Hello,

We sell radio-controlled cars, crawlers and small robot kits under our own brand, and have them made under contract. Our customers want a stronger steering servo, so please design a standard-size digital servo: 25 kg·cm at stall, 180° of travel, 7.4 V nominal. Their packs give 5 to 8.4 V, and the receiver sends pulses of 500 to 2,500 µs. We expect to sell 100,000 a year.

It has to go into frames that people already own. The opening is 41 × 20.5 mm and the mounting screws are on 48.4 × 10 mm. The output axis lies on the centreline, 14.2 mm from the nearer pair of screws. Horns have the 25-tooth spline, 5.9 mm across, with an M3 screw. The lead is 300 mm long with a three-way JR plug. Keep within 28 mm below the mounting ears, 20 mm above them including the spline, and 75 g.

Full torque is needed for moments, when a wheel jams. Normal work is 4 kg on a 20 mm horn, coming and going. Unloaded, it should turn 60° in 0.18 s and answer small corrections smoothly. Forcing the horn past its travel must not ruin it.

Crawlers go through puddles and mud, so splashes and grit must stay out; we won't claim a formal rating. People do strip gears, and should be able to change them at home with a small screwdriver.

We can pay 13 dollars a piece, packed, or the shop price goes over 35.

The contractor is an ordinary maker of hobby drives. He has or buys in die casting, stamping, moulding of plastic, rubber and metal powder, CNC milling and turning, sheet work, extrusions, gear cutting down to module 0.3, heat treatment, plating and board assembly, and has catalogue suppliers for motors, bearings, sensors and screws.

Regards,
Product manager

---

25 kg·cm is 2.45 N·m. On a 20 mm horn that is 2,450 / 20 = 123 N sideways on the shaft. Normal work is 4 × 9.81 × 0.02 = 0.8 N·m, a third of stall. So I size teeth, bearings and stops for stall, and think about heat at 0.8 N·m. The speed target is 60 / 0.18 = 333°/s.

**A motor as wide as the case allows**

The opening leaves a body of 40.2 × 20 mm. A 17 mm motor, standing upright at the end away from the output, leaves 1.4 mm of metal beside its 17.15 mm pocket. At 20 mm long it fits below the ears. I take a coreless brushed one: 13.3 mN·m at stall, 17,000 rpm, 21 g. An iron-core motor is cheaper, but its slots cog and its rotor is heavier, which spoils small corrections. A brushless one needs a three-phase drive, and the price argues against that.

Lead and bridge leave about 12.9 mN·m. With a train efficiency of 0.71, an estimate, the ratio must be 2.45 / (0.0129 × 0.71) = 267. Three stages would need about 6.4 each. With a 10-tooth pinion at module 0.3, the finest the contractor cuts, that is a wheel of 64 teeth and 19.2 mm, in a room 17.6 mm wide. So there are four stages, 10:45, 11:44, 11:44 and 11:41, making 268:1. That gives 17,000 × 6 / 268 = 380°/s.

The last stage has module 0.4. Its wheel is 16.9 mm over the tips in a round seat that is 17.2 mm at that height, so a 42nd tooth would touch.

Laid out in a row, the train runs out of case: a further axis 8.25 mm beyond the motor's would put a wheel's edge at X 23.8, and the case ends at 20.1. I fold it instead. The first and third gears share a centre pin 10.4 mm from the output, and the second gear stands over the motor. Its lower bush sits on a turret that bridges the motor pinion, and its wheel is a hat reaching down over the turret.

**Teeth and axles**

The last mesh carries 2.45 / 0.0082 = 299 N. Divided by face and module, 299 / (4 × 0.4) = 187 MPa, and a tooth form factor of about 4 puts the roots near 750 MPa. Brass yields at under half of that. Both gears of the two slow meshes are therefore 16MnCr5, case hardened. The mesh before carries about 109 N and the next 30 N, so the faces shrink from 4 to 2.2, 1.5 and 1 mm. The first pinion and the first two wheels are hardened 42CrMo4, and the motor pinion is brass.

All but the output gear are turned and hobbed from bar. Each compound gear is a pinion whose turned-down teeth press into a broached, toothed hole in its wheel, so teeth carry the torque. The second pinion takes 109 N, and a 2.03 mm running bore would leave 0.38 mm under its roots. I make it solid, with its own 1.98 mm journals.

The output gear has wheel, stop block, shaft, spline and sensor slot in one piece. A hob would run into the block, so it is metal injection moulded, then tapped, case hardened, ground on its journals and nickel plated.

The shaft runs in two ball bearings, 6 × 12 × 3 below and 6 × 13 × 3.5 above, 13.95 mm apart. The normal tooth force, 299 / cos 20° = 318 N, splits into 155 N below and 163 N above. A 20 mm horn raises these to at most about 201 and 332 N, each in its own worst direction; while the upper takes 332 N, the lower has 109 N. Greased plain bushes at a friction of 0.1 would then eat (109 + 332) × 0.1 × 0.003 = 0.13 N·m, and the train has no torque to spare.

A second 6 × 12 × 3 above, with a static rating of about 295 N, would be overloaded by 13%, and a full 8.4 V pack can raise stall by another 14%, to 332 × 1.14 = 378 N. The larger bearing is rated at about 440 N. It costs 0.5 mm of height in cover and shaft, and leaves 0.9 mm of plastic beside the centre pin's bush.

**Plastic that holds axles, metal that takes heat**

Gear deck and top cover carry the two ends of the same axles. Both are moulded in PA6-GF30, so they shrink and swell alike. A round kerb on the deck centres the cover on the output axis and a straight one clocks it, with 0.02 mm a side. Four brass bushes spread the load of the other axles into the plastic.

The stop block meets a lug in the cover 10° beyond each end of travel. The lugs are hollowed to let the upper bearing past. At stall they take 2,450 / 7.4 = 331 N on a flat of 4.2 mm², some 79 MPa. ABS, at about 40 MPa, would crush. PA6-GF30 bears about 100 MPa when damp and cool, but less when warm, and a full pack brings 90. The bottom cover carries no gear loads, so it can be ABS.

The middle case is where the price decides. Stall puts 24 W into the motor (3.4² × 2.1 Ω), and 0.8 N·m about 2.6 W (1.11² × 2.1 Ω). A plastic case would keep that heat in; one milled from solid costs too much. An aluminium extrusion, sawn, recessed at both ends, bored for the motor and anodised, conducts it outward through paste round the can.

Price also settles the sensor. A magnetic one doesn't wear, but it needs a magnet and a chip. I use a 5 kΩ potentiometer under the output shaft. Its split post is 1.66 mm thick and springs into a 1.6 mm slot, so the coupling has no play.

The board, 18.4 × 17.2 mm, lies beside the motor's lower end, with controller, regulator, four-transistor bridge and a thermistor near the can. Two wires go to the motor and three to the sensor, these in a loop that lets the board come out below. No wire crosses a moving joint. The flat lead leaves through a rubber relief bonded to it, whose collar sits in a slot of the bottom cover.

O-rings close both case joints (0.7 mm cord in 0.53, 24% squeeze), the shaft (16%) and the four screws (24%).

**Putting it together, and a gear change at home**

Bushes, bearing, sensor and motor go onto the deck, and the deck into the case. The first gear is set down 1.8 mm short of its place and pushed under the turret's roof, and the centre pin drops through it. Second gear, output gear and third gear follow, then seal and top cover. The case is turned over for seal, board harness and bottom cover, and four 1.7 × 28 mm screws from below clamp everything.

With the horn off, those four screws are all that a user undoes on the servo. The pin slips out by hand and the three compound gears come out as pressed pairs. He must hold the bottom cover in place and leave the sensor's post unturned.

**Against the brief**

- **Torque:** to be tested. The train gives 2.45 N·m by calculation, with nothing in hand; if it falls short, the motor must be stronger. At stall on a 20 mm horn, in the worst direction, the upper bearing takes 332 N, or 378 N on a full 8.4 V pack, against a static rating of about 440 N.
- **Travel:** met, 180°, with stops at ±100°.
- **Supply and pulses:** to be tested. At 5 V stall torque and speed fall by about a third; at 8.4 V stall rises by 14% unless the firmware, still to be written, holds it back. It must also cut stall within seconds.
- **Speed:** to be tested. By calculation it turns 60° in 0.16 s at 7.4 V, before the motor's run-up and the drag of train and seal, which together may take up to 12%.
- **Small corrections:** to be tested. The light coreless rotor helps, the play described below doesn't.
- **4 kg on 20 mm:** met for torque, a third of stall. For heat it isn't shown, even coming and going: the winding's temperature has to be worked out from the motor's thermal data. Held for long, it ends at the 70 °C cut-out; how long that takes is to be tested.
- **Frame:** met, 40.2 × 20 mm, with the screws on 48.4 × 10 and the shaft 14.2 mm from the nearer pair. The relief stands out 5.6 mm, so the servo is tipped in, lead end first; through a 2 mm plate it needs √(40.2² + 7²) = 40.8 mm.
- **Height:** met, 25 mm below the ears' underside and 17.5 above it.
- **Spline, horn screw, lead and plug:** met as specified.
- **Mass:** not yet shown. The estimate, 63 to 71 g, comes within 4 g of the limit; to be weighed.
- **Forcing past travel:** to be tested. The lugs are sized for stall torque in a cool case, not for a warm one or for a run into them at full speed. Both have to be calculated before release, and the flats enlarged if need be.
- **Splashes and grit:** to be tested.
- **Gear change:** met by layout for the output and compound gears, with one screwdriver; how often the threads formed in the cover bear it is to be tested. The motor pinion, pressed on under the turret, can't be changed at home; the buyer must be asked whether it may stay so.
- **Price:** not costed; parts, assembly and packing must be quoted against the 13 dollars before release. The extruded case, potentiometer, brushed motor and ABS bottom serve it.

Play is the weak spot for small corrections. The teeth alone give about 0.4° at the horn, and I estimate 0.9° with all bores and bearings. It comes from slip fits and from moulded centres that need room to move, and stays open: if the servo hunts or feels slack, centres, bores and teeth must be held closer.

design.py (build123d, millimetres) builds the pieces and their assembly, and ends with product, the parts list, where each made piece names the folder of its shop programs. Its other words: bodies: what moves as one, the first standing still; joins: how the copies of a body hold; joints: a tree, each at 0 in the pose drawn; stops: copies that meet at the end of a range; couples: gears, screws, belts and cables; cables: drawn only; order: each copy with the way it comes from, and how far; show: about six seconds of the product at work; yearly: how many are made in a year; spec: the ratings, loads, sizes and flows of such a product; drives: what moves each axis; tools: tool points with their payload. Part 1 of 2:

FILE: design.py
"""Standard-size digital servo, 25 kg cm, 180 degrees: coreless motor, four steel spur stages, potentiometer feedback."""
import math

from build123d import *


# Case
CASE_L, CASE_W, CASE_R = 40.2, 20, 1.2
BOTTOM_H, MIDDLE_H, COVER_H = 5, 17.9, 13.5
SEAM = 0.1  # the top cover's rim stands clear of the middle case, so that its posts clamp the deck
JOINT_Z = BOTTOM_H + MIDDLE_H + SEAM
WALL, SKIN = 1.2, 0.9  # usual and thinnest moulded wall
DRAFT = 0.6
LEAN = math.tan(math.radians(DRAFT))
LEAD_IN = 0.3
ROOM_L, ROOM_W, ROOM_R = CASE_L - 2 * WALL, CASE_W - 2 * WALL, 1.5
SPIGOT_PLAY = 0.15  # a side, of deck and bottom cover in the middle case
SPIGOT_L, SPIGOT_W, SPIGOT_R = ROOM_L - 2 * SPIGOT_PLAY, ROOM_W - 2 * SPIGOT_PLAY, ROOM_R - SPIGOT_PLAY
SCREW_X, SCREW_Y, SCREW_HOLE = 17.45, 7.3, 1.9
CORNERS = [(x, y) for x in (-SCREW_X, SCREW_X) for y in (-SCREW_Y, SCREW_Y)]

# Gear train: module, pinion teeth, wheel teeth and the wheel's face width, from the motor on
STAGES = [(0.3, 10, 45, 1), (0.3, 11, 44, 1.5), (0.3, 11, 44, 2.2), (0.4, 11, 41, 4)]
MODULE, PINION_TEETH, WHEEL_TEETH, FACE = zip(*STAGES)
CENTRES = [m * (p + w) / 2 for m, p, w, _ in STAGES]
PRESSURE_ANGLE, SHIFT = 20, 0.4  # pinions are shifted out, wheels in
PINION_THINNED, WHEEL_THINNED = 0.015, 0.025  # backlash; with the bores' play it lets moulded centres close by 0.07
OUTPUT_X = -10
CENTRE_X = OUTPUT_X + CENTRES[3]
MOTOR_X = CENTRE_X + CENTRES[0]
TRAVEL, STOP_ANGLE = 90, 100  # each way from neutral: the controller's, and to the hard stops
PIN_D, PIN_OVER, CENTRE_PIN_L = 2, 0.01, 14  # ISO 8734 m6 pin
GEAR_BORE, PRESS = 2.03, 0.02  # running fit on the centre pin; interference of the solid pinion in its wheel
LIGHT_PRESS = 0.01  # of the bored pinions, whose bores close with it; their wheels are shut in between a shoulder and a bush
ARBOR_D, ARBOR_L = PIN_D - 0.02, 2.3  # the second pinion is cut on its own arbor, whose two ends run in brass
STUB_D = {1: 3.7, 2: 3.7, 3: 4.9}  # each pinion's turned-down teeth, by its stage
STUB_PILOT = {1: 3, 2: 3, 3: 4}  # the hole that is broached for them
STUB_PRESS = {1: LIGHT_PRESS, 2: PRESS, 3: LIGHT_PRESS}
NOSE = {1: (2.9, 0.45), 2: (3.8, 0.15), 3: (5.1, 0.2)}  # diameter and length of the cone that leads each pinion into mesh
BORE_LEAD = {1: 0.15, 3: LEAD_IN}  # the first pinion's rim has room for no more
HAT_D, HAT_BORE, HAT_ROOF = 9.6, 7.5, 1.6  # second wheel

# Knurled brass bushes: seat diameter, whole length and bore. The centre pin slips into its two and is shut in
FLANGE_W, FLANGE_T, FLANGE_SUNK, BUSH_PRESS = 0.5, 0.3, 0.1, 0.04
DECK_T, BUSH_D, ARBOR_BUSH_D, BUSH_L, PIN_BORE = 1.5, 6, 3.6, 2.5, 2.02
DECK_BUSH = (BUSH_D, DECK_T - FLANGE_SUNK + FLANGE_T, PIN_BORE)
COVER_BUSH = (BUSH_D, BUSH_L, PIN_BORE)
ARBOR_BUSH = (ARBOR_BUSH_D, BUSH_L, PIN_D)

# Heights of the train. Wheels that pass each other still have GAP between them when one has risen by all its end play
DECK_SEAT = 1.7
DECK_Z = BOTTOM_H + MIDDLE_H - DECK_SEAT
FLOAT, GAP, END_PLAY = 0.05, 0.2, 0.25  # over each lower thrust face; between pieces that pass; of each axle between deck and cover
PASSING = END_PLAY + GAP
WHEEL_1_Z = DECK_Z + DECK_BUSH[1] + FLOAT
WHEEL_2_Z = WHEEL_1_Z + FACE[0] + PASSING
OUTPUT_Z = WHEEL_2_Z + FACE[1] + PASSING
PINION_3_Z = OUTPUT_Z + FLOAT
WHEEL_3_Z = PINION_3_Z + FACE[3] + PASSING
TRAIN_TOP = WHEEL_3_Z + FACE[2]
HAT_TOP = OUTPUT_Z + FACE[3]
PINION_2_Z = HAT_TOP - HAT_ROOF - GAP  # the stub stands out under the hat's roof, and is the gear's thrust face
TURRET_BUSH_Z = PINION_2_Z - FLOAT
COVER_BUSH_Z = TRAIN_TOP + END_PLAY - 2 * FLOAT
MOTOR_PINION_L, MOTOR_PINION_BORE = 2, 1.45
MOTOR_PINION_Z = WHEEL_2_Z - 2 * FLOAT - MOTOR_PINION_L

# Output gear between its two bearings: an MR126 in the deck and a 686, which bears the horn's side load, in the cover
BEARING_BORE, BEARING_D, BEARING_W = 6, 12, 3
INNER_RING_D, OUTER_RING_BORE, RING_RELIEF = 7.7, 10.2, 0.1
UPPER_BEARING_D, UPPER_BEARING_W, UPPER_INNER_RING_D, UPPER_RING_BORE = 13, 3.5, 8, 11
BEARING_SEAT_D, JOURNAL_D = BEARING_D - 0.05, BEARING_BORE - 0.01  # the outer rings are pressed in, the inner rings slip on
UPPER_SEAT_D = UPPER_BEARING_D - 0.05
LOWER_BEARING_Z, UPPER_BEARING_Z = DECK_Z + DECK_T - BEARING_W, COVER_BUSH_Z + GAP
HUB_D, HUB_TOP = 6.8, UPPER_BEARING_Z - END_PLAY + FLOAT
LOWER_HUB_D, HUB_FOOT = 6.6, LOWER_BEARING_Z + BEARING_W + FLOAT  # it passes the first wheel
JOURNAL_FOOT = LOWER_BEARING_Z + GAP
CORED_D, CORED_DEPTH = 12.4, 2  # the wheel is hollowed from below
ROOT_R = 0.2  # fillet at the roots of the moulded teeth
TIP_Z = 42.5
SPLINE_TEETH, SPLINE_D, SPLINE_ROOT, SPLINE_L, SPLINE_LAND = 25, 5.9, 5.1, 4.2, 0.14  # 25T servo horn spline
HORN_SCREW, HORN_PITCH, HORN_THREAD_L, HORN_DRILL_L, HORN_SINK = 3, 0.5, 6, 7.2, 3.5  # M3 horn screw
SLOT_W, SLOT_L, SLOT_DEPTH = 1.6, 3.6, 2.8  # takes the sensor's post
STOP_W, STOP_TOP = 2.6, HUB_TOP - GAP  # the stop block stands over three teeth that never come into mesh

# Top cover, from its rim up
EAR_Z, EAR_T, EAR_SPAN, EAR_W, EAR_R, EAR_EDGE = 2, 2.7, 54, 19.8, 2, 0.15
MOUNT_L, MOUNT_W, MOUNT_D, THROAT, THROAT_R = 48.4, 10, 4.5, 2.7, 0.4
RIB_W, RIB_END, RIB_H, RIB_TIP_H = 1.4, 25.8, 2, 0.2
EDGE_R = 0.35
FIELD_W, FIELD_END, FIELD_R, FIELD_H, FIELD_EDGE = 17, 17.3, 2.3, 0.5, 0.45
BOSS_D, BOSS_H, BOSS_EDGE, BOSS_BLEND, SHAFT_HOLE = 15, 1.5, 0.65, 0.25, 6.5
PANEL_X, PANEL_L, PANEL_W, PANEL_R, PANEL_DEPTH, PANEL_SEAM = 7.1, 10.6, 15.3, 0.5, 0.2, 0.15
DIMPLE_X, DIMPLE_D, DIMPLE_DEPTH, PIP_D = 4.6, 2.3, 0.3, 1.1
POST_R, PILOT_D = 2.1, 1.45  # screw posts
POCKET_BOSS_D, BUSH_BOSS_WALL, INNER_RIB, BRIDGE_W = 14.6, 1.4, 1, 4
LUG_W, LUG_FROM, LUG_R = 3, 6.1, 0.3  # stop lugs
GEAR_ROOM_D, WALL_RIB_X, WALL_RIB_IN = 17.4, -5.2, 6.9  # two posts and two wall ribs make a round seat about the output axis

# Seals
CASE_CORD, REBATE_W, REBATE_H = 0.7, 0.85, 0.53
SHAFT_CORD, SHAFT_GLAND_D, SHAFT_GLAND_H = 0.6, 7, 0.7
SCREW_CORD, SCREW_GLAND_D, SCREW_GLAND_H = 0.5, 3, 0.38

# Gear deck, from its underside up
RIM_W = 1.2
KERB_H, KERB_PLAY = 2, 0.02  # a round kerb centres the top cover on the output axis and a straight one clocks it; play a side
TURRET_D, TURRET_BORE, TURRET_LEG, TURRET_ROOF = 6.6, 4.3, 0.95, 2.9  # bridges the motor pinion
KERB_OPEN = 54  # degrees each side of the first wheel
SLIDE_IN = 1.8  # the first gear is set down so far from its place and pushed under the turret's roof
SENSOR_Z, SENSOR_SCREW_Y, SENSOR_BOSS_D = LOWER_BEARING_Z - SKIN - RING_RELIEF, 6.9, 3.4

# Middle case, from its lower rim up
BOARD_SEAT = 3.4
POCKET_D, RING_D, WEB_R = 17.15, 19.4, 0.6  # motor pocket and the ring round it
CHANNEL_D, CHANNEL_LUG_D, CHANNEL_SLIT, BAY_L, BAY_W = 2.2, 4.8, 1.3, 4.4, 11.6  # screw channels
LEDGE_L, LEDGE_W = 2.4, 1  # carries the deck's long edge under the cover's wall rib

# Bottom cover
LIP_H, LIP_W, BOTTOM_EDGE = 0.9, 1.1, 0.9
HEAD_SEAT, HEAD_ROOM_R, COLUMN_R = 1.8, 2.2, 1.9
BOARD_RIBS_X, BOARD_RIB_W, BOARD_RIB_IN = (-12.5, -3.5), 1.2, 7.1
LIP_GAP = 9
BACKING_W, LEAD_WAY = 12, 5.2  # the rib behind the relief's collar, and the lead's way through it

# Bought parts
MOTOR_D, MOTOR_CAN_L, MOTOR_L, MOTOR_SHAFT_D = 17, 18.4, 20, 1.5
MOTOR_PILOT_D, MOTOR_PILOT_H, MOTOR_TAIL_D = 5, 0.7, 7
MOTOR_TAG_X, MOTOR_TAG_Y, MOTOR_TAG_L = -2, 5.6, 1.3
MOTOR_SCREW, MOTOR_SCREW_PITCH, MOTOR_SCREW_L, MOTOR_SCREW_HOLE = 1.6, 0.35, 4, 1.8  # ISO 7045 M1.6
MOTOR_SCREW_Y, MOTOR_THREAD_L = 5, 3.4
SENSOR_L, SENSOR_W, SENSOR_H, SENSOR_LUG_T = 11, 10, 4.5, 0.6
SENSOR_BUSH_D, SENSOR_BUSH_H, POST_D = 4.4, 0.8, 3
POST_FLATS, POST_SLIT = SLOT_W + 0.06, 0.5  # the post's split tip springs against the slot's walls
SENSOR_TAG_X, SENSOR_TAG_PITCH, SENSOR_TAG_L = -4.5, 2.5, 1.2
SCREW_D, SCREW_PITCH, SCREW_HEAD_D, SCREW_HEAD_H = 1.7, 0.6, 3.2, 1.3
CASE_SCREW_L, SENSOR_SCREW_L, WASHER_D, WASHER_T = 28, 4, 4, 0.3  # the case screws have washer heads
PLUG_L, PLUG_W, PLUG_T, PLUG_PITCH = 14, 7.9, 2.6, 2.54  # JR servo plug
CONTACT_W, CONTACT_L, HEADER_PIN, PLUG_NOSE = 1.7, 12.5, 0.64, 1  # its crimp contacts take 0.64 square header pins

# Control board, about its middle
BOARD_X, BOARD_L, BOARD_W, BOARD_T, BOARD_R, BOARD_NOTCH = -9.5, 18.4, 17.2, 1, 0.6, 1.4
BOARD_Z = BOTTOM_H + BOARD_SEAT - BOARD_T
LEAD_PADS, LEAD_HOLE = [(-4, k * 2.4) for k in (1, 0, -1)], 1  # pulse, plus, minus
MOTOR_PADS, MOTOR_HOLE = [(7.5, k * MOTOR_TAG_Y) for k in (1, -1)], 0.9
SENSOR_PADS, SENSOR_HOLE = [(-7.5, k * SENSOR_TAG_PITCH) for k in (-1, 0, 1)], 0.6  # 3.3 V, wiper, minus

# Lead and its relief
CORE_D, CORE_WEB, LEAD_Z, LEAD_L = 1.4, 0.6, 3.1, 300
LEAD_GRIP = 0.15  # the relief's passage is so much under the cores' size, and is bonded to them
RELIEF_L, RELIEF_W, RELIEF_H, RELIEF_TAPER, RELIEF_R, RELIEF_EDGE = 5.6, 6.3, 3.7, 2, 1.4, 0.9
NECK_W, NOTCH_Z, NECK_R, COLLAR_W, COLLAR_T, NECK_SQUEEZE = 5.6, 1.4, 0.8, 8, 1, 0.2
NECK_L = WALL + SPIGOT_PLAY + FLOAT
MOTOR_WIRE_D, SENSOR_WIRE_D, LOOP_X = 1.1, 0.6, -8  # the sensor's wires lie in a loop
COIL_X, COIL_R, COIL_PITCH, TAIL_L = -58, 18, 2.5, 9  # the lead lies coiled on its edge

UP = (Align.CENTER, Align.CENTER, Align.MIN)


def plan(length, width, radius, z, places=((0, 0),)):
    """Rounded rectangles at height z."""
    with BuildSketch(Plane.XY.offset(z)) as outline:
        with Locations(*places):
            RectangleRounded(length, width, radius)
    return outline.sketch


def discs(d, z, places=((0, 0),)):
    """Circles at height z."""
    with BuildSketch(Plane.XY.offset(z)) as outline:
        with Locations(*places):
            Circle(d / 2)
    return outline.sketch


def corner_pads(radius, beyond, z):
    """A pad round each case screw, of that radius toward the inside and reaching `beyond` the case's room."""
    length, width = ROOM_L / 2 + beyond - SCREW_X + radius, ROOM_W / 2 + beyond - SCREW_Y + radius
    with BuildSketch(Plane.XY.offset(z)) as pads:
        with GridLocations(2 * (SCREW_X - radius) + length, 2 * (SCREW_Y - radius) + width, 2, 2):
            Rectangle(length, width)
        corners = pads.vertices().sort_by_distance((0, 0, 0))
        fillet(corners[:4], radius)
        fillet(pads.vertices().sort_by_distance((0, 0, 0))[-4:], ROOM_R)
    return pads.sketch


def half_section(*points):
    """The (radius, z) outline of a round piece."""
    with BuildSketch(Plane.XZ) as outline:
        with BuildLine():
            Polyline(*points, close=True)
        make_face()
    return outline.sketch


def polar(radius, angle):
    return radius * math.cos(angle), radius * math.sin(angle)


def tip_d(module, teeth, shift):
    return module * (teeth + 2 + 2 * shift)


def root_d(module, teeth, shift):
    return module * (teeth - 2.5 + 2 * shift)


def toothed(module, teeth, shift, z=0, thinned=PINION_THINNED, inner=None, outer=None, root_r=0):
    """An involute outline with a tooth on +X, between the diameters inner and outer; root_r rounds its roots."""
    alpha = math.radians(PRESSURE_ANGLE)
    base = module * teeth / 2 * math.cos(alpha)
    low, high = (inner or root_d(module, teeth, shift)) / 2, (outer or tip_d(module, teeth, shift)) / 2
    start, pitch = max(low + root_r, base), 2 * math.pi / teeth

    def half(r):
        roll = math.acos(base / max(r, base))
        return (math.pi / 2 + 2 * shift * math.tan(alpha) - thinned / module) / teeth + math.tan(alpha) - alpha - math.tan(roll) + roll

    edges = []
    for k in range(teeth):
        for side in (-1, 1):
            flank = [polar(r, k * pitch + side * half(r)) for r in (start, (start + high) / 2, high)]
            edges.append(Edge.make_three_point_arc(*flank))
            if low < start:
                edges.append(Edge.make_line(polar(low, k * pitch + side * half(low)), flank[0]))
        edges.append(Edge.make_three_point_arc(*(polar(high, k * pitch + s * half(high)) for s in (-1, 0, 1))))
        edges.append(Edge.make_three_point_arc(*(polar(low, k * pitch + a) for a in (half(low), pitch / 2, pitch - half(low)))))
    with BuildSketch(Plane.XY.offset(z)) as outline:
        make_face(edges)
        if root_r:
            fillet([v for v in outline.vertices() if math.hypot(v.X, v.Y) < low + 0.01], root_r)
    return outline.sketch


def wheel_teeth(stage, z=0, root_r=0):
    return toothed(MODULE[stage], WHEEL_TEETH[stage], -SHIFT, z, WHEEL_THINNED, root_r=root_r)


def pinion_seat(stage, z=0):
    """The broached hole that grips the turned-down teeth of that stage's pinion."""
    return toothed(MODULE[stage], PINION_TEETH[stage], SHIFT, z, PINION_THINNED + STUB_PRESS[stage] / 2, STUB_PILOT[stage], STUB_D[stage] - STUB_PRESS[stage])


def spline_corners():
    """The 25T spline's outline, with a tooth on +X."""
    pitch, land = 2 * math.pi / SPLINE_TEETH, SPLINE_LAND / SPLINE_D
    steps = [(SPLINE_D, -land), (SPLINE_D, land), (SPLINE_ROOT, pitch / 2 - land / 2), (SPLINE_ROOT, pitch / 2 + land / 2)]
    return [polar(d / 2, k * pitch + a) for k in range(SPLINE_TEETH) for d, a in steps]


def make_top_cover():
    """Origin: the middle of its rim."""
    ceiling, field_top = COVER_H - WALL, COVER_H + FIELD_H
    pocket_floor = UPPER_BEARING_Z + UPPER_BEARING_W - JOINT_Z
    bush_seat, bush_floor = COVER_BUSH_Z + FLANGE_T - JOINT_Z, COVER_BUSH_Z + BUSH_L + 2 * FLOAT - JOINT_Z
    lug_foot, pin_top = WHEEL_3_Z - 2 * FLOAT - JOINT_Z, DECK_Z + CENTRE_PIN_L - JOINT_Z
    shaft, pins = [(OUTPUT_X, 0)], [(CENTRE_X, 0), (MOTOR_X, 0)]
    with BuildPart() as cover:
        # Shell, widest at the underside of the ears
        extrude(plan(CASE_L, CASE_W, CASE_R, EAR_Z), COVER_H - EAR_Z, taper=DRAFT)
        fillet(cover.edges().group_by(Axis.Z)[-1], EDGE_R)
        extrude(plan(CASE_L, CASE_W, CASE_R, EAR_Z), -EAR_Z, taper=DRAFT)
        # Ears with open holes, and their ribs
        with BuildSketch(Plane.XY.offset(EAR_Z)) as ears:
            RectangleRounded(EAR_SPAN, EAR_W, EAR_R)
            with GridLocations(MOUNT_L, MOUNT_W, 2, 2):
                Circle(MOUNT_D / 2, mode=Mode.SUBTRACT)
            with GridLocations(EAR_SPAN, MOUNT_W, 2, 2):
                Rectangle(EAR_SPAN - MOUNT_L, THROAT, mode=Mode.SUBTRACT)
            fillet([v for v in ears.vertices() if abs(abs(abs(v.Y) - MOUNT_W / 2) - THROAT / 2) < 0.01], THROAT_R)
        extrude(amount=EAR_T)
        fillet([e for e in cover.edges() if abs(e.center().Z - EAR_Z - EAR_T) < 0.01 and abs(e.center().X) > CASE_L / 2], EAR_EDGE)
        with BuildSketch(Plane.XZ):
            ear_top = EAR_Z + EAR_T
            rib = [(RIB_END, ear_top), (RIB_END - RIB_TIP_H, ear_top + RIB_TIP_H), (CASE_L / 2 - WALL / 2, ear_top + RIB_H)]
            Polygon(*rib, *[(-x, z) for x, z in reversed(rib)], align=None)
        extrude(amount=RIB_W / 2, both=True)
        # Raised field, shaft boss, label panel and dimple
        with BuildSketch(Plane.XY.offset(COVER_H)) as field:
            with Locations(*shaft):
                Rectangle(FIELD_END - OUTPUT_X, FIELD_W, align=(Align.MIN, Align.CENTER))
                Circle(FIELD_W / 2)
            fillet(field.vertices().group_by(Axis.X)[-1], FIELD_R)
        extrude(amount=FIELD_H)
        fillet(cover.edges().group_by(Axis.Z)[-1], FIELD_EDGE)
        extrude(discs(BOSS_D, field_top, shaft), BOSS_H, taper=5 * DRAFT)
        fillet(cover.edges().group_by(Axis.Z)[-1], BOSS_EDGE)
        fillet([e for e in cover.edges().filter_by(GeomType.CIRCLE) if abs(e.radius - BOSS_D / 2) < 0.01], BOSS_BLEND)
        panel = plan(PANEL_L, PANEL_W, PANEL_R, field_top, [(PANEL_X, 0)])
        extrude(panel, -PANEL_DEPTH - PANEL_SEAM, mode=Mode.SUBTRACT)
        extrude(panel.moved(Pos(0, 0, -PANEL_DEPTH - PANEL_SEAM)), PANEL_SEAM, taper=60)
        with Locations((DIMPLE_X, 0, field_top - PANEL_DEPTH - DIMPLE_DEPTH)):
            Cone(DIMPLE_D / 2 - DIMPLE_DEPTH, DIMPLE_D / 2, DIMPLE_DEPTH, align=UP, mode=Mode.SUBTRACT)
            Cone(PIP_D / 2, PIP_D / 4, DIMPLE_DEPTH * 2 / 3, align=UP)
        # Gear room
        extrude(plan(ROOM_L, ROOM_W, ROOM_R, 0), ceiling, taper=DRAFT, mode=Mode.SUBTRACT)
        # Screw posts and wall ribs, which hold the deck down; the round seat between them takes the deck's kerb
        extrude(corner_pads(POST_R, WALL / 2, ceiling), -ceiling, taper=DRAFT)
        with BuildSketch(Plane.XY.offset(ceiling)):
            rib_l = (ROOM_W + WALL) / 2 - WALL_RIB_IN
            with Locations(*[(WALL_RIB_X, side * (WALL_RIB_IN + rib_l / 2)) for side in (-1, 1)]):
                Rectangle(WALL + 2 * ceiling * LEAN, rib_l)
        extrude(amount=-ceiling, taper=DRAFT)
        extrude(discs(GEAR_ROOM_D, 0, shaft), ceiling, taper=DRAFT, mode=Mode.SUBTRACT)
        extrude(discs(PILOT_D, 0, CORNERS), ceiling, taper=DRAFT, mode=Mode.SUBTRACT)
        with Locations(*CORNERS):
            Cone(PILOT_D / 2 + GAP, PILOT_D / 2 - GAP, 2 * LEAD_IN, align=UP, mode=Mode.SUBTRACT)
        # Bosses for bearing and bushes, tied to the walls by ribs
        upper_boss_d = POCKET_BOSS_D + UPPER_BEARING_D - BEARING_D
        for d, place in zip((upper_boss_d, BUSH_D + 2 * BUSH_BOSS_WALL, ARBOR_BUSH_D + 2 * BUSH_BOSS_WALL), shaft + pins):
            extrude(discs(d, ceiling, [place]), bush_seat - ceiling, taper=DRAFT)
        with BuildSketch(Plane.XY.offset(ceiling)):
            Rectangle(ROOM_L, INNER_RIB)
            with Locations(*shaft):
                Rectangle(MOTOR_X - OUTPUT_X, BRIDGE_W, align=(Align.MIN, Align.CENTER))
            with Locations(*pins):
                Rectangle(INNER_RIB, ROOM_W)
        extrude(amount=bush_seat + GAP - ceiling)
        # Lugs that meet the output gear's stop block flat, backed by the wall and its rib
        with BuildSketch(Plane.XY.offset(lug_foot)) as lugs:
            with Locations(Location((OUTPUT_X, 0), 180 - STOP_ANGLE)):
                with Locations((LUG_FROM, -STOP_W / 2)):
                    Rectangle(CASE_W / 2, LUG_W, align=(Align.MIN, Align.MAX))
            fillet(lugs.vertices().sort_by(Axis.Y)[:2], LUG_R)
            Rectangle(ROOM_L, ROOM_W + WALL, mode=Mode.INTERSECT)
            mirror(about=Plane.XZ)
        extrude(amount=ceiling - lug_foot)
        # Bearing pocket, seal gland and shaft hole; the lugs are hollowed to let the bearing past
        gland_top, way_in = pocket_floor + SHAFT_GLAND_H, (UPPER_BEARING_D + GAP) / 2
        bore = half_section(
            (0, lug_foot), (way_in, lug_foot), (way_in, bush_seat), (UPPER_SEAT_D / 2, bush_seat + LEAD_IN), (UPPER_SEAT_D / 2, pocket_floor),
            (UPPER_RING_BORE / 2, pocket_floor), (UPPER_RING_BORE / 2, pocket_floor + RING_RELIEF), (SHAFT_GLAND_D / 2, pocket_floor + RING_RELIEF),
            (SHAFT_GLAND_D / 2, gland_top), (SHAFT_HOLE / 2, gland_top), (SHAFT_HOLE / 2, field_top + BOSS_H), (0, field_top + BOSS_H))
        revolve(bore.moved(Pos(OUTPUT_X, 0)), Axis((OUTPUT_X, 0, 0), (0, 0, 1)), mode=Mode.SUBTRACT)
        # Seats of the two bushes, and a pip that keeps the centre pin down
        for d, place in zip((BUSH_D, ARBOR_BUSH_D), pins):
            extrude(discs(d, bush_seat, [place]), bush_floor - bush_seat, mode=Mode.SUBTRACT)
        extrude(discs(PIN_D - 2 * GAP, bush_floor, pins[:1]), pin_top + GAP - bush_floor)
    return cover.part


def case_section(pocket_d):
    """The middle case's extruded section, with its motor pocket at that diameter."""
    with BuildSketch() as chamber:
        with Locations((-ROOM_L / 2, 0)):
            Rectangle(ROOM_L / 2 + MOTOR_X, ROOM_W, align=(Align.MIN, Align.CENTER))
        with Locations((MOTOR_X, 0)):
            Circle(RING_D / 2, mode=Mode.SUBTRACT)
        add(corner_pads(CHANNEL_LUG_D / 2, WALL, 0), mode=Mode.SUBTRACT)
        fillet([v for v in chamber.vertices() if abs(v.Y) > ROOM_W / 2 - 0.01 or v.X < 0.01 - ROOM_L / 2], WEB_R)
        with Locations(*[(WALL_RIB_X, side * ROOM_W / 2) for side in (-1, 1)]):
            RectangleRounded(LEDGE_L, 2 * LEDGE_W, WEB_R, mode=Mode.SUBTRACT)
    with BuildSketch() as section:
        RectangleRounded(CASE_L, CASE_W, CASE_R)
        add(chamber.sketch, mode=Mode.SUBTRACT)
        for side in (-1, 1):
            with Locations(Location((-SCREW_X, side * SCREW_Y), -side * 45)):
                Circle(CHANNEL_D / 2, mode=Mode.SUBTRACT)
                Rectangle(CHANNEL_LUG_D, CHANNEL_SLIT, align=(Align.MIN, Align.CENTER), mode=Mode.SUBTRACT)
        with Locations((MOTOR_X, 0)):
            Circle(pocket_d / 2, mode=Mode.SUBTRACT)
        with Locations((SCREW_X, 0)):
            SlotCenterToCenter(2 * SCREW_Y, CHANNEL_D, rotation=90, mode=Mode.SUBTRACT)
        with Locations((SCREW_X + CHANNEL_D / 2, 0)):
            Rectangle(BAY_L, BAY_W, align=(Align.MAX, Align.CENTER), mode=Mode.SUBTRACT)
    return section.sketch


def make_middle_case():
    """Origin: the middle of its lower rim."""
    with BuildPart() as case:
        extrude(case_section(POCKET_D), MIDDLE_H)
        # Recesses for the deck above, and for board and bottom cover below
        extrude(plan(ROOM_L, ROOM_W, ROOM_R, MIDDLE_H), -DECK_SEAT, mode=Mode.SUBTRACT)
        extrude(plan(ROOM_L, ROOM_W, ROOM_R, 0), BOARD_SEAT, mode=Mode.SUBTRACT)
        # A rebate for the O-ring at each end
        for z in (0, MIDDLE_H + SEAM - REBATE_H):
            extrude(plan(ROOM_L + 2 * REBATE_W, ROOM_W + 2 * REBATE_W, ROOM_R + REBATE_W, z), REBATE_H, mode=Mode.SUBTRACT)
        with Locations((MOTOR_X, 0, MIDDLE_H - DECK_SEAT - GAP)):
            Cone(POCKET_D / 2, POCKET_D / 2 + GAP, GAP, align=UP, mode=Mode.SUBTRACT)
    return case.part


def relief_neck(x, grown=0):
    """The notch of the bottom cover, and the relief's neck in it, seen along the lead."""
    with BuildSketch(Plane.YZ.offset(x)) as neck:
        with Locations((0, NOTCH_Z - grown)):
            Rectangle(NECK_W + 2 * grown, BOTTOM_H + LIP_H - NOTCH_Z + grown, align=(Align.CENTER, Align.MIN))
        fillet(neck.vertices().group_by(Axis.Y)[0], NECK_R)
    return neck.sketch


def make_bottom_cover():
    """Origin: the middle of its underside. All but its rim is."""
    lip_top = BOTTOM_H + LIP_H
    with BuildPart() as cover:
        extrude(plan(CASE_L, CASE_W, CASE_R, BOTTOM_H), -BOTTOM_H, taper=DRAFT)
        fillet(cover.edges().group_by(Axis.Z)[0], BOTTOM_EDGE)
        # The lip that enters the middle case
        extrude(plan(SPIGOT_L, SPIGOT_W, SPIGOT_R, BOTTOM_H), LIP_H)
        chamfer(cover.edges().group_by(Axis.Z)[-1], SPIGOT_PLAY)
        with BuildSketch(Plane.XY.offset(lip_top)):
            Rectangle(SPIGOT_L - 2 * LIP_W, SPIGOT_W - 2 * LIP_W)
            with Locations(*CORNERS):
                Circle(COLUMN_R, mode=Mode.SUBTRACT)
        extrude(amount=WALL - lip_top, taper=DRAFT, mode=Mode.SUBTRACT)
        # Notch for the cable relief, and the slot that holds its collar both ways
        slot_x, slot_t = -CASE_L / 2 + NECK_L + COLLAR_T / 2, COLLAR_T + 2 * FLOAT
        with BuildSketch(Plane.XY.offset(WALL)):
            with Locations((slot_x, 0)):
                Rectangle(slot_t / 2 + WALL, BACKING_W, align=(Align.MIN, Align.CENTER))
        extrude(amount=lip_top - WALL, taper=DRAFT)
        with BuildSketch(Plane.XY.offset(WALL)):
            with Locations((slot_x, 0)):
                Rectangle(slot_t, COLLAR_W + 2 * FLOAT)
                Rectangle(2 * WALL, LEAD_WAY, align=(Align.MIN, Align.CENTER))
        extrude(amount=lip_top - WALL, taper=-DRAFT, mode=Mode.SUBTRACT)
        extrude(relief_neck(-CASE_L / 2), NECK_L, mode=Mode.SUBTRACT)
        # Screw columns over open corner recesses
        extrude(corner_pads(HEAD_ROOM_R + SKIN, LEAD_IN, WALL), HEAD_SEAT)
        extrude(corner_pads(HEAD_ROOM_R, 2 * WALL, 0), HEAD_SEAT, taper=DRAFT, mode=Mode.SUBTRACT)
        extrude(discs(SCREW_HOLE, HEAD_SEAT, CORNERS), lip_top - HEAD_SEAT, taper=DRAFT, mode=Mode.SUBTRACT)
        extrude(discs(SCREW_GLAND_D, HEAD_SEAT, CORNERS), SCREW_GLAND_H, mode=Mode.SUBTRACT)
        # Room for the motor, which breaks the lip on both sides, and for its tail
        can_foot, tail_foot = DECK_Z - MOTOR_CAN_L - GAP, DECK_Z - MOTOR_L - END_PLAY
        extrude(discs(MOTOR_D + 2 * END_PLAY, lip_top, [(MOTOR_X, 0)]), can_foot - lip_top, taper=DRAFT, mode=Mode.SUBTRACT)
        extrude(plan(LIP_GAP, CASE_W, GAP, BOTTOM_H, [(MOTOR_X, 0)]), LIP_H, mode=Mode.SUBTRACT)
        extrude(discs(MOTOR_TAIL_D + 2 * LEAD_IN, WALL, [(MOTOR_X, 0)]), tail_foot - WALL, mode=Mode.SUBTRACT)
        # Ribs under the board
        reach = SPIGOT_W / 2 - LEAD_IN - BOARD_RIB_IN
        with BuildSketch(Plane.XY.offset(WALL)):
            with Locations(*[(x, side * (BOARD_RIB_IN + reach / 2)) for x in BOARD_RIBS_X for side in (-1, 1)]):
                Rectangle(BOARD_RIB_W, reach)
        extrude(amount=BOARD_Z - SPIGOT_PLAY - WALL, taper=DRAFT)
    return cover.part


def deck_window(z):
    """The opening under the turret's roof, through which the first wheel reaches the motor pinion."""
    with BuildSketch(Plane.XY.offset(z)) as window:
        with Locations((MOTOR_X, 0)):
            Circle(TURRET_BORE / 2)
        with Locations((MOTOR_X - TURRET_LEG, 0)):
            Rectangle(TURRET_ROOF - TURRET_LEG + GAP, TURRET_D + 2 * GAP, align=(Align.MAX, Align.CENTER))
    return window.sketch


TURRET_UNDERSIDE = MOTOR_PINION_Z + MOTOR_PINION_L + END_PLAY - DECK_Z


def make_gear_deck():
    """Origin: the middle of its underside. It is."""
    shaft, centre, motor = [(OUTPUT_X, 0)], [(CENTRE_X, 0)], [(MOTOR_X, 0)]
    rim, turret_top = JOINT_Z - DECK_Z, TURRET_BUSH_Z - FLANGE_T - DECK_Z
    seat, sensor = LOWER_BEARING_Z - DECK_Z, SENSOR_Z - DECK_Z
    sensor_screws, boss_foot = [(OUTPUT_X, side * SENSOR_SCREW_Y) for side in (-1, 1)], sensor - SENSOR_H + SENSOR_LUG_T
    kerb_r, between_posts = GEAR_ROOM_D / 2 - KERB_PLAY, 2 * (SCREW_Y - POST_R + (COVER_H - WALL) * LEAN - KERB_PLAY)
    with BuildPart() as deck:
        extrude(plan(SPIGOT_L, SPIGOT_W, SPIGOT_R, 0), rim)
        chamfer(deck.edges().group_by(Axis.Z)[0], SPIGOT_PLAY)
        # The floor lies sunk within a rim, on which the top cover's posts and ribs bear
        with BuildSketch(Plane.XY.offset(DECK_T)):
            Rectangle(SPIGOT_L - 2 * RIM_W, SPIGOT_W - 2 * RIM_W)
            add(corner_pads(POST_R, WALL, 0), mode=Mode.SUBTRACT)
            with Locations((WALL_RIB_X + WALL / 2, 0)):
                Rectangle(SPIGOT_L, SPIGOT_W, align=(Align.MAX, Align.CENTER), mode=Mode.SUBTRACT)
            with Locations(*shaft):
                Circle(kerb_r - RIM_W)
            with Locations((CENTRE_X - SLIDE_IN, 0)):
                Circle(tip_d(MODULE[0], WHEEL_TEETH[0], -SHIFT) / 2 + GAP)
        extrude(amount=rim - DECK_T, mode=Mode.SUBTRACT)
        # The corners are notched round the case screws
        extrude(corner_pads(SCREW_HOLE / 2, 2 * WALL, 0), rim, mode=Mode.SUBTRACT)
        # The round kerb, open toward the first wheel, and the straight one, which enters between two posts
        kerb = half_section((kerb_r - RIM_W, rim), (kerb_r, rim), (kerb_r - KERB_H * LEAN, rim + KERB_H - LEAD_IN),
                            (kerb_r - LEAD_IN, rim + KERB_H), (kerb_r - RIM_W + KERB_H * LEAN, rim + KERB_H))
        revolve(kerb.moved(Location((OUTPUT_X, 0), KERB_OPEN)), Axis((OUTPUT_X, 0, 0), (0, 0, 1)), 360 - 2 * KERB_OPEN)
        Box(SPIGOT_L, SPIGOT_W, CASE_L, mode=Mode.INTERSECT)
        with BuildSketch(Plane.YZ.offset(SPIGOT_L / 2)) as key:
            with Locations((0, rim)):
                Trapezoid(between_posts, KERB_H, 90 - DRAFT, align=(Align.CENTER, Align.MIN))
            chamfer(key.vertices().group_by(Axis.Y)[-1], LEAD_IN)
        extrude(amount=-RIM_W)
        # Pocket of the lower bearing, with the sensor's seat and screw bosses under it
        extrude(discs(POCKET_BOSS_D, 0, shaft), sensor, taper=DRAFT)
        extrude(discs(SENSOR_BOSS_D, SPIGOT_PLAY, sensor_screws), boss_foot - SPIGOT_PLAY, taper=DRAFT)
        extrude(discs(PILOT_D, boss_foot, sensor_screws), sensor - boss_foot, mode=Mode.SUBTRACT)
        sensor_seat = SENSOR_BUSH_D / 2 + KERB_PLAY
        pocket = half_section((0, DECK_T), (BEARING_D / 2 + GAP / 2, DECK_T), (BEARING_SEAT_D / 2, DECK_T - LEAD_IN), (BEARING_SEAT_D / 2, seat),
                              (OUTER_RING_BORE / 2, seat), (OUTER_RING_BORE / 2, seat - RING_RELIEF), (sensor_seat, seat - RING_RELIEF),
                              (sensor_seat, sensor + GAP), (sensor_seat + GAP, sensor), (0, sensor))
        revolve(pocket.moved(Pos(OUTPUT_X, 0)), Axis((OUTPUT_X, 0, 0), (0, 0, 1)), mode=Mode.SUBTRACT)
        # Turret over the motor pinion, with the seat of the second gear's lower bush
        with BuildSketch(Plane.XY.offset(DECK_T)):
            with Locations(*motor):
                Circle(TURRET_D / 2)
            with Locations((MOTOR_X - TURRET_ROOF, 0)):
                Rectangle(TURRET_D, TURRET_D, align=(Align.MAX, Align.CENTER), mode=Mode.SUBTRACT)
        extrude(amount=turret_top - DECK_T, taper=DRAFT)
        extrude(deck_window(0), TURRET_UNDERSIDE, taper=DRAFT, mode=Mode.SUBTRACT)
        extrude(discs(ARBOR_BUSH_D, turret_top, motor), FLANGE_T - BUSH_L - GAP, mode=Mode.SUBTRACT)
        # The motor's pilot and its two screws
        pilot_r = MOTOR_PILOT_D / 2 + KERB_PLAY
        extrude(discs(2 * pilot_r, 0, motor), MOTOR_PILOT_H + 2 * FLOAT, mode=Mode.SUBTRACT)
        with Locations(*motor):
            Cone(pilot_r + GAP, pilot_r, GAP, align=UP, mode=Mode.SUBTRACT)
        extrude(discs(MOTOR_SCREW_HOLE, 0, [(MOTOR_X, side * MOTOR_SCREW_Y) for side in (-1, 1)]), DECK_T, mode=Mode.SUBTRACT)
        # Seat of the centre pin's bush
        extrude(discs(BUSH_D, 0, centre), DECK_T, mode=Mode.SUBTRACT)
        extrude(discs(BUSH_D + 2 * FLANGE_W + GAP, DECK_T, centre), -FLANGE_SUNK, mode=Mode.SUBTRACT)
    return deck.part


def make_output_gear(tapped=True):
    """Wheel, stop block, shaft and spline in one. Origin: the wheel's underside, with the stop block on +X."""
    shoulder, tip, lower_shoulder, end = HUB_TOP - OUTPUT_Z, TIP_Z - OUTPUT_Z, HUB_FOOT - OUTPUT_Z, JOURNAL_FOOT - OUTPUT_Z
    foot, journal, hub, point = tip - SPLINE_L, JOURNAL_D / 2, LOWER_HUB_D / 2, HORN_SCREW / 2 / math.tan(math.radians(59))
    with BuildPart() as gear:
        extrude(wheel_teeth(3, root_r=ROOT_R), FACE[3])
        with BuildSketch():
            Circle(tip_d(MODULE[3], WHEEL_TEETH[3], -SHIFT) / 2)
            Rectangle(CASE_W, STOP_W, align=(Align.MIN, Align.CENTER), mode=Mode.INTERSECT)
        extrude(amount=STOP_TOP - OUTPUT_Z)
        revolve(half_section((0, 0), (CORED_D / 2, 0), (CORED_D / 2 - LEAD_IN, CORED_DEPTH), (0, CORED_DEPTH)), Axis.Z, mode=Mode.SUBTRACT)
        # Shaft, with a shoulder for each inner ring, and spline
        revolve(half_section((0, end), (journal - GAP, end), (journal, end + LEAD_IN), (journal, lower_shoulder), (hub - FLOAT / 2, lower_shoulder),
                             (hub, 0), (hub + LEAD_IN, CORED_DEPTH), (HUB_D / 2, FACE[3]), (HUB_D / 2 - FLOAT / 2, shoulder), (journal, shoulder),
                             (journal, foot - LEAD_IN), (SPLINE_D / 2, foot), (0, foot)), Axis.Z)
        for z, size in ((foot, 1), (tip, 1 - SPLINE_L * LEAN / SPLINE_D)):
            with BuildSketch(Plane.XY.offset(z)):
                Polygon(*[(x * size, y * size) for x, y in spline_corners()], align=None)
        loft(ruled=True)
        # Slot for the sensor's post, with a flared mouth; it runs on to core out the hub
        with BuildSketch(Plane.XY.offset(end)):
            SlotOverall(SLOT_L, SLOT_W)
        extrude(amount=SLOT_DEPTH, mode=Mode.SUBTRACT)
        chamfer(gear.faces().sort_by(Axis.Z)[0].inner_wires()[0].edges(), LEAD_IN)
        with BuildSketch(Plane.XY.offset(end + SLOT_DEPTH)):
            SlotOverall(SLOT_L, SLOT_W)
        extrude(amount=FACE[3] + GAP - end - SLOT_DEPTH, taper=DRAFT, mode=Mode.SUBTRACT)
        if tapped:  # M3 hole for the horn's screw
            revolve(half_section((0, tip), (HORN_SINK / 2, tip), (HORN_SCREW / 2, tip - (HORN_SINK - HORN_SCREW) / 2),
                                 (HORN_SCREW / 2, tip - HORN_DRILL_L), (0, tip - HORN_DRILL_L - point)), Axis.Z, mode=Mode.SUBTRACT)
    return gear.part


def mouth(d, lead, z, way):
    """The section of a hole's 45 degree lead-in in the face at z; way is +1 where the hole goes up from there."""
    return half_section((0, z), (d / 2 + lead, z), (d / 2, z + way * lead), (0, z + way * lead))


def flat_wheel(stage):
    """Its pinion enters from above."""
    with BuildPart() as wheel:
        extrude(wheel_teeth(stage), FACE[stage])
        revolve(mouth(STUB_PILOT[stage + 1], LEAD_IN, FACE[stage], -1), Axis.Z, mode=Mode.SUBTRACT)
        extrude(pinion_seat(stage + 1), FACE[stage], mode=Mode.SUBTRACT)
    return wheel.part


def make_first_wheel():
    return flat_wheel(0)


def make_third_wheel():
    return flat_wheel(2)


def make_second_wheel():
    """A hat, whose toothed brim reaches down over the deck's turret."""
    top = HAT_TOP - WHEEL_2_Z
    with BuildPart() as wheel:
        extrude(wheel_teeth(1), FACE[1])
        extrude(discs(HAT_D, FACE[1]), top - FACE[1])
        chamfer(wheel.edges().group_by(Axis.Z)[-1], 2 * LEAD_IN)
        extrude(discs(HAT_BORE, 0), top - HAT_ROOF, mode=Mode.SUBTRACT)
        revolve(mouth(STUB_PILOT[2], LEAD_IN, top, -1), Axis.Z, mode=Mode.SUBTRACT)
        extrude(pinion_seat(2), top, mode=Mode.SUBTRACT)
    return wheel.part


# Each pinion's length over its teeth, and the length of its stub
PINION_L = {1: OUTPUT_Z - WHEEL_1_Z, 2: TRAIN_TOP - FLOAT - PINION_2_Z, 3: TRAIN_TOP - PINION_3_Z}
STUB_L = {1: FACE[0], 2: HAT_TOP - PINION_2_Z, 3: FACE[2]}


def pinion(stage):
    """Origin: the end of its stub, where the teeth are turned down to enter the wheel."""
    outside, length, (nose_d, nose_l) = tip_d(MODULE[stage], PINION_TEETH[stage], SHIFT), PINION_L[stage], NOSE[stage]
    with BuildPart() as gear:
        extrude(toothed(MODULE[stage], PINION_TEETH[stage], SHIFT), length)
        revolve(half_section((STUB_D[stage] / 2 - GAP / 2, 0), (outside, 0), (outside, STUB_L[stage]),
                             (STUB_D[stage] / 2, STUB_L[stage]), (STUB_D[stage] / 2, GAP)), Axis.Z, mode=Mode.SUBTRACT)
        revolve(half_section((nose_d / 2, length), (outside - nose_d / 2, length), (outside - nose_d / 2, length - 2 * nose_l)), Axis.Z, mode=Mode.SUBTRACT)
    return gear.part


def bored_pinion(stage):
    with BuildPart() as gear:
        add(pinion(stage))
        extrude(discs(GEAR_BORE, 0), PINION_L[stage], mode=Mode.SUBTRACT)
        for z, way in ((0, 1), (PINION_L[stage], -1)):
            revolve(mouth(GEAR_BORE, BORE_LEAD[stage], z, way), Axis.Z, mode=Mode.SUBTRACT)
    return gear.part


def make_first_pinion():
    """Its long nose keeps the teeth clear of the output wheel's tips."""
    return bored_pinion(1)


def make_second_pinion():
    """Solid, with a journal at each end."""
    with BuildPart() as gear:
        add(pinion(2))
        extrude(discs(ARBOR_D, -ARBOR_L), PINION_L[2] + 2 * ARBOR_L)
        ends = gear.edges().group_by(Axis.Z)
        chamfer(ends[0] + ends[-1], GAP)
    return gear.part


def make_third_pinion():
    return bored_pinion(3)


def make_motor_pinion():
    with BuildPart() as gear:
        extrude(toothed(MODULE[0], PINION_TEETH[0], SHIFT), MOTOR_PINION_L)
        extrude(discs(MOTOR_PINION_BORE, 0), MOTOR_PINION_L, mode=Mode.SUBTRACT)
    return gear.part


def bush(seat_d, length, bore):
    """Origin: the flange's thrust face. The seat is knurled."""
    outside, flange = (seat_d + BUSH_PRESS) / 2, seat_d / 2 + FLANGE_W
    with BuildPart() as part:
        revolve(half_section((bore / 2 + GAP, 0), (flange, 0), (flange, FLANGE_T), (outside, FLANGE_T), (outside, length - LEAD_IN),
                             (outside - LEAD_IN / 2, length), (bore / 2, length), (bore / 2, GAP)), Axis.Z)
    return part.part


def make_deck_bush():
    return bush(*DECK_BUSH)


def make_cover_bush():
    return bush(*COVER_BUSH)


def make_arbor_bush():
    return bush(*ARBOR_BUSH)


def lead_section(x):
    """The relief's passage for the three cores of the flat lead and the webs between them, seen along it."""
    with BuildSketch(Plane.YZ.offset(x)) as cores:
        with Locations((0, LEAD_Z)):
            Rectangle(2 * CORE_D, CORE_WEB)
            with GridLocations(CORE_D, 0, 3, 1):
                Circle((CORE_D - LEAD_GRIP) / 2)
    return cores.sketch


def make_cable_relief():
    """Origin: on the floor, in the case's end face. The lead leaves toward -X."""
    with BuildPart() as relief:
        with BuildSketch(Plane.YZ):
            with Locations((0, LEAD_Z)):
                RectangleRounded(RELIEF_W, RELIEF_H, RELIEF_R)
        extrude(amount=-RELIEF_L, taper=RELIEF_TAPER)
        fillet(relief.edges().group_by(Axis.X)[0], RELIEF_EDGE)
        extrude(relief_neck(0, NECK_SQUEEZE), NECK_L)
        with BuildSketch(Plane.YZ.offset(NECK_L)):
            with Locations((0, (WALL + BOTTOM_H + LIP_H) / 2)):
                RectangleRounded(COLLAR_W, BOTTOM_H + LIP_H - WALL, NECK_R)
        extrude(amount=COLLAR_T)
        # The neck carries the bottom cover's rim on across the notch, and the collar its lip
        with Locations((0, 0, BOTTOM_H + NECK_SQUEEZE)):
            Box(NECK_L, COLLAR_W, LIP_H, align=(Align.MIN, Align.CENTER, Align.MIN), mode=Mode.SUBTRACT)
        extrude(lead_section(-RELIEF_L), RELIEF_L + NECK_L + COLLAR_T, mode=Mode.SUBTRACT)
    return relief.part


def board_outline():
    """The board's outline, notched round two case screws."""
    with BuildSketch() as outline:
        Rectangle(BOARD_L, BOARD_W)
        with Locations(*[(-SCREW_X - BOARD_X + BOARD_NOTCH - BOARD_L / 2, side * (SCREW_Y - BOARD_NOTCH + BOARD_W / 2)) for side in (-1, 1)]):
            Rectangle(BOARD_L, BOARD_W, mode=Mode.SUBTRACT)
        fillet(outline.vertices(), BOARD_R)
    return outline.sketch


def make_control_board():
    with BuildPart() as board:
        extrude(board_outline(), BOARD_T)
        for pads, hole in ((LEAD_PADS, LEAD_HOLE), (MOTOR_PADS, MOTOR_HOLE), (SENSOR_PADS, SENSOR_HOLE)):
            extrude(discs(hole, 0, pads), BOARD_T, mode=Mode.SUBTRACT)
    return board.part


# Inside the motor: the magnet stands still within the cup-shaped winding
MAGNET_D, MAGNET_L, WINDING_BORE, WINDING_D, CAN_BORE, END_PLATE = 12.4, 13.5, 12.9, 14.7, 15.2, 1.2

def make_motor_stator():
    """Can, magnet and brush cap. Origin: the front face."""
    bore = MOTOR_SHAFT_D / 2 + PRESS
    with BuildPart() as stator:
        revolve(half_section((bore, MOTOR_PILOT_H), (MOTOR_PILOT_D / 2 - GAP / 2, MOTOR_PILOT_H), (MOTOR_PILOT_D / 2, MOTOR_PILOT_H - GAP / 2),
                             (MOTOR_PILOT_D / 2, 0), (MOTOR_D / 2 - LEAD_IN, 0), (MOTOR_D / 2, -LEAD_IN),
                             (MOTOR_D / 2, LEAD_IN - MOTOR_CAN_L), (MOTOR_D / 2 - LEAD_IN, -MOTOR_CAN_L), (MOTOR_TAIL_D / 2, -MOTOR_CAN_L), (MOTOR_TAIL_D / 2, -MOTOR_L),
                             (0, -MOTOR_L), (0, END_PLATE - MOTOR_CAN_L), (CAN_BORE / 2, END_PLATE - MOTOR_CAN_L), (CAN_BORE / 2, -END_PLATE),
                             (MAGNET_D / 2, -END_PLATE), (MAGNET_D / 2, -END_PLATE - MAGNET_L), (bore, -END_PLATE - MAGNET_L)), Axis.Z)
        extrude(plan(1.6, 0.4, 0.1, -MOTOR_CAN_L, [(MOTOR_TAG_X, side * MOTOR_TAG_Y) for side in (-1, 1)]), -MOTOR_TAG_L)
        extrude(discs(MOTOR_SCREW, 0, [(0, side * MOTOR_SCREW_Y) for side in (-1, 1)]), -MOTOR_THREAD_L, mode=Mode.SUBTRACT)
    return stator.part


def make_motor_rotor():
    """Shaft, commutator disc and winding."""
    tip, disc, tail = MOTOR_PINION_Z + MOTOR_PINION_L - DECK_Z, -END_PLATE - MAGNET_L - LEAD_IN, END_PLATE - MOTOR_CAN_L + FLOAT
    with BuildPart() as rotor:
        revolve(half_section((0, tip), (MOTOR_SHAFT_D / 2 - GAP / 2, tip), (MOTOR_SHAFT_D / 2, tip - GAP), (MOTOR_SHAFT_D / 2, disc), (WINDING_BORE / 2, disc),
                             (WINDING_BORE / 2, -END_PLATE - LEAD_IN), (WINDING_D / 2, -END_PLATE - LEAD_IN), (WINDING_D / 2, disc - END_PLATE),
                             (MOTOR_SHAFT_D, disc - END_PLATE), (MOTOR_SHAFT_D, tail), (0, tail)), Axis.Z)
    return rotor.part


def make_sensor_body():
    """Origin: the front face, which lies against the deck."""
    with BuildPart() as body:
        extrude(plan(SENSOR_L, SENSOR_W, 1.5, 0), -SENSOR_H)
        extrude(discs(SENSOR_BUSH_D, 0), SENSOR_BUSH_H)
        chamfer(body.edges().group_by(Axis.Z)[-1], GAP / 2)
        with BuildSketch(Plane.XY.offset(-SENSOR_H)):
            SlotCenterToCenter(2 * SENSOR_SCREW_Y, SENSOR_BOSS_D, rotation=90)
            with GridLocations(0, 2 * SENSOR_SCREW_Y, 1, 2):
                Circle((SCREW_D + GAP) / 2, mode=Mode.SUBTRACT)
        extrude(amount=SENSOR_LUG_T)
        extrude(plan(0.4, 1, 0.1, -SENSOR_H, [(SENSOR_TAG_X, y) for _, y in SENSOR_PADS]), -SENSOR_TAG_L)
        extrude(discs(POST_D + FLOAT, SENSOR_BUSH_H), SKIN - SENSOR_H - SENSOR_BUSH_H, mode=Mode.SUBTRACT)
    return body.part


def make_sensor_post():
    """The potentiometer's shaft, with two flats and a slit at its tip."""
    foot, flats = SKIN - SENSOR_H + FLOAT, SENSOR_BUSH_H
    tip = JOURNAL_FOOT + SLOT_DEPTH - 2 * GAP - SENSOR_Z
    with BuildPart() as post:
        extrude(discs(POST_D, foot), flats - foot)
        with BuildSketch(Plane.XY.offset(flats)):
            Circle(POST_D / 2)
            Rectangle(POST_D, POST_FLATS, mode=Mode.INTERSECT)
        extrude(amount=tip - flats)
        chamfer(post.edges().group_by(Axis.Z)[-1], GAP)
        Box(POST_D, POST_SLIT, tip, align=UP, mode=Mode.SUBTRACT)
    return post.part


def bearing_ring(bore, outside, width):
    with BuildPart() as ring:
        extrude(discs(outside, 0), width)
        extrude(discs(bore, 0), width, mode=Mode.SUBTRACT)
        chamfer(ring.edges().filter_by(GeomType.CIRCLE), RING_RELIEF)
    return ring.part


def caged_ring(bore, outside, inner_ring_d, width):
    """An outer ring with its balls and cage."""
    with BuildPart() as ring:
        add(bearing_ring(bore, outside, width))
        extrude(discs(bore, LEAD_IN), width - 2 * LEAD_IN)
        extrude(discs(inner_ring_d + FLOAT, 0), width, mode=Mode.SUBTRACT)
    return ring.part


def make_bearing_inner_ring():
    return bearing_ring(BEARING_BORE, INNER_RING_D, BEARING_W)


def make_bearing_outer_ring():
    return caged_ring(OUTER_RING_BORE, BEARING_D, INNER_RING_D, BEARING_W)


def make_upper_inner_ring():
    return bearing_ring(BEARING_BORE, UPPER_INNER_RING_D, UPPER_BEARING_W)


def make_upper_outer_ring():
    return caged_ring(UPPER_RING_BORE, UPPER_BEARING_D, UPPER_INNER_RING_D, UPPER_BEARING_W)


def make_centre_pin():
    with BuildPart() as pin:
        extrude(discs(PIN_D + PIN_OVER, 0), CENTRE_PIN_L)
        chamfer(pin.edges().filter_by(GeomType.CIRCLE), GAP)
    return pin.part


def screw(length, d=SCREW_D):
    """A cross-recessed pan head screw. Origin: under the head."""
    head_h = SCREW_HEAD_H
    with BuildPart() as part:
        extrude(discs(d, 0), -length)
        chamfer(part.edges().group_by(Axis.Z)[0], d / 8)
        extrude(discs(SCREW_HEAD_D, 0), head_h)
        fillet(part.edges().group_by(Axis.Z)[-1], head_h / 2)
        for across in (Plane.XZ, Plane.YZ):
            with BuildSketch(across):
                Polygon((-d / 5, head_h / 4), (d / 5, head_h / 4), (d * 0.55, head_h), (-d * 0.55, head_h), align=None)
            extrude(amount=d / 8, both=True, mode=Mode.SUBTRACT)
    return part.part


def make_motor_screw():
    return screw(MOTOR_SCREW_L, MOTOR_SCREW)


def make_case_screw():
    with BuildPart() as part:
        add(screw(CASE_SCREW_L))
        extrude(discs(WASHER_D, 0), WASHER_T)
    return part.part


def make_sensor_screw():
    return screw(SENSOR_SCREW_L)


def make_case_seal():
    """An O-ring as it lies against the wall of its rebate."""
    out = REBATE_W - CASE_CORD / 2
    with BuildPart() as ring:
        path = plan(ROOM_L + 2 * out, ROOM_W + 2 * out, ROOM_R + out, 0).wire()
        with BuildSketch(Plane(path @ 0, z_dir=path % 0)):
            Circle(CASE_CORD / 2)
        sweep(path=path)
    return ring.part


def o_ring(bore, cord):
    with BuildPart() as ring:
        Torus((bore + cord) / 2, cord / 2)
    return ring.part


def make_shaft_seal():
    return o_ring((BEARING_BORE + SHAFT_GLAND_D) / 2 - SHAFT_CORD, SHAFT_CORD)


def make_screw_seal():
    """As it sits stretched on the screw's shank, which keeps it."""
    return o_ring(SCREW_D, SCREW_CORD)


CONTACT_Z = [PLUG_W / 2 + k * PLUG_PITCH for k in (-1, 0, 1)]


def make_plug():
    """The lead's three-way socket, on its edge. Origin: the lower edge of the end that the cores enter."""
    with BuildPart() as plug:
        Box(PLUG_L, PLUG_T, PLUG_W, align=(Align.MIN, Align.CENTER, Align.MIN))
        chamfer(plug.edges().filter_by(Axis.X).group_by(Axis.Y)[0], 0.6)
        for mouth, depth in ((CONTACT_W, PLUG_L - PLUG_NOSE), (HEADER_PIN + LEAD_IN, PLUG_L)):
            with BuildSketch(Plane.YZ):
                with Locations(*[(0, z) for z in CONTACT_Z]):
                    Rectangle(mouth, mouth)
            extrude(amount=depth, mode=Mode.SUBTRACT)
        # Windows for the contacts' lances
        with Locations(*[(PLUG_L / 2, PLUG_T / 2, z) for z in CONTACT_Z]):
            Box(3, PLUG_T - CONTACT_W, CONTACT_W - GAP, mode=Mode.SUBTRACT)
    return plug.part


def make_plug_contact():
    """A crimped socket contact. Origin: its axis, in the plug's rear face."""
    front = PLUG_L - PLUG_NOSE
    with BuildPart() as contact:
        with BuildSketch(Plane.YZ.offset(front)):
            RectangleRounded(CONTACT_W, CONTACT_W, GAP)
        extrude(amount=-CONTACT_L)
        with BuildSketch(Plane.YZ.offset(front)):
            Rectangle(HEADER_PIN, HEADER_PIN)
        extrude(amount=-CONTACT_L / 2, mode=Mode.SUBTRACT)
    return contact.part


def coil():
    """Places and headings along the coiled part of the lead, which starts toward -X and winds inward."""
    left, turned, out = LEAD_L - (-CASE_L / 2 - COIL_X) - TAIL_L, 0, []
    while left > 0:
        radius, angle = COIL_R - COIL_PITCH * turned / 360, math.radians(90 + turned)
        x, y = polar(radius, angle)
        out.append((COIL_X + x, y - COIL_R, 180 + turned))
        left, turned = left - radius * math.radians(30), turned + 30
    return out


PLUG_TURN = 100  # the lead's tail swings this far toward the middle of the coil
PLUG_HEADING = coil()[-1][2] + PLUG_TURN
PLUG_AT = [a + b for a, b in zip(coil()[-1], polar(TAIL_L, math.radians(PLUG_HEADING - PLUG_TURN / 2)))]


def lead_core(k, pad):
    """A core from its pad, through the relief and round the coil to the plug; k is its place across the lead."""
    along, edge_z = [-1, 0, 0], 1.5 * CORE_D + k * CORE_D
    way = [([BOARD_X + pad[0], pad[1], BOARD_Z], [0, 0, -1]), ([-CASE_L / 2 + NECK_L + COLLAR_T, k * CORE_D, LEAD_Z], along),
           ([-CASE_L / 2 - RELIEF_L - 2, k * CORE_D, LEAD_Z], along), ([-36, k * CORE_D - 0.8, LEAD_Z], [-1, -0.1, 0])]
    way.append(([(COIL_X - 36) / 2, k * CORE_D * math.sqrt(0.5) - 0.8, (LEAD_Z + 1.5 * CORE_D) / 2 + k * CORE_D * math.sqrt(0.5)], [-1, 0.1 - k * 0.07, k * 0.07]))
    way += [([x, y, edge_z], [*polar(1, math.radians(heading)), 0]) for x, y, heading in coil()]
    into = polar(1, math.radians(PLUG_HEADING))
    way.append(([*(a + b * (PLUG_L - PLUG_NOSE - CONTACT_L) for a, b in zip(PLUG_AT, into)), CONTACT_Z[k + 1]], [*into, 0]))
    return [["case", at, heading] for at, heading in way]


def motor_wire(pad):
    """From its pad down and under the can to its tag."""
    x, tag_z, bend = BOARD_X + pad[0], DECK_Z - MOTOR_CAN_L - GAP - MOTOR_WIRE_D / 2, 3 * MOTOR_WIRE_D + LEAD_IN
    down, out = [0, 0, -1], [1, 0, 0]
    way = [(x, BOARD_Z, down), (x, tag_z + bend, down), (x + bend, tag_z, out), (MOTOR_X + MOTOR_TAG_X - 0.8, tag_z, out)]
    return [["case", [x, pad[1], z], heading] for x, z, heading in way]


def sensor_wire(pad):
    """From its tag round a loop to its pad; the loop lets the board come out below the case."""
    tag_x, pad_x, pad_z, bend = OUTPUT_X + SENSOR_TAG_X + GAP, BOARD_X + pad[0], BOARD_Z + BOARD_T, 3 * SENSOR_WIRE_D
    down, out, back, low = [0, 0, -1], [1, 0, 0], [-1, 0, 0], pad_z + bend
    way = [(tag_x, low + 2 * bend, out), (LOOP_X, low + 2 * bend, out), (LOOP_X + bend, low + bend, down),
           (LOOP_X, low, back), (pad_x + bend, low, back), (pad_x, pad_z, down)]
    return [["case", [x, pad[1], z], heading] for x, z, heading in way]


if __name__ == "__main__":
    meshed, flipped, meshed_flipped = (0, 0, 180), (180, 0, 0), (0, 180, 0)  # turned so that a tooth faces a gap at every mesh
    arbor_bush, case_seal = make_arbor_bush(), make_case_seal()
    case_screw, screw_seal, sensor_screw, contact = make_case_screw(), make_screw_seal(), make_sensor_screw(), make_plug_contact()
    motor_screw = make_motor_screw()
    assembly = Compound(children=[
        Location((0, 0, BOTTOM_H)) * make_middle_case(),  # Middle case-1
        Location((0, 0, JOINT_Z)) * make_top_cover(),  # Top cover-1
        Location((0, 0, 0)) * make_bottom_cover(),  # Bottom cover-1
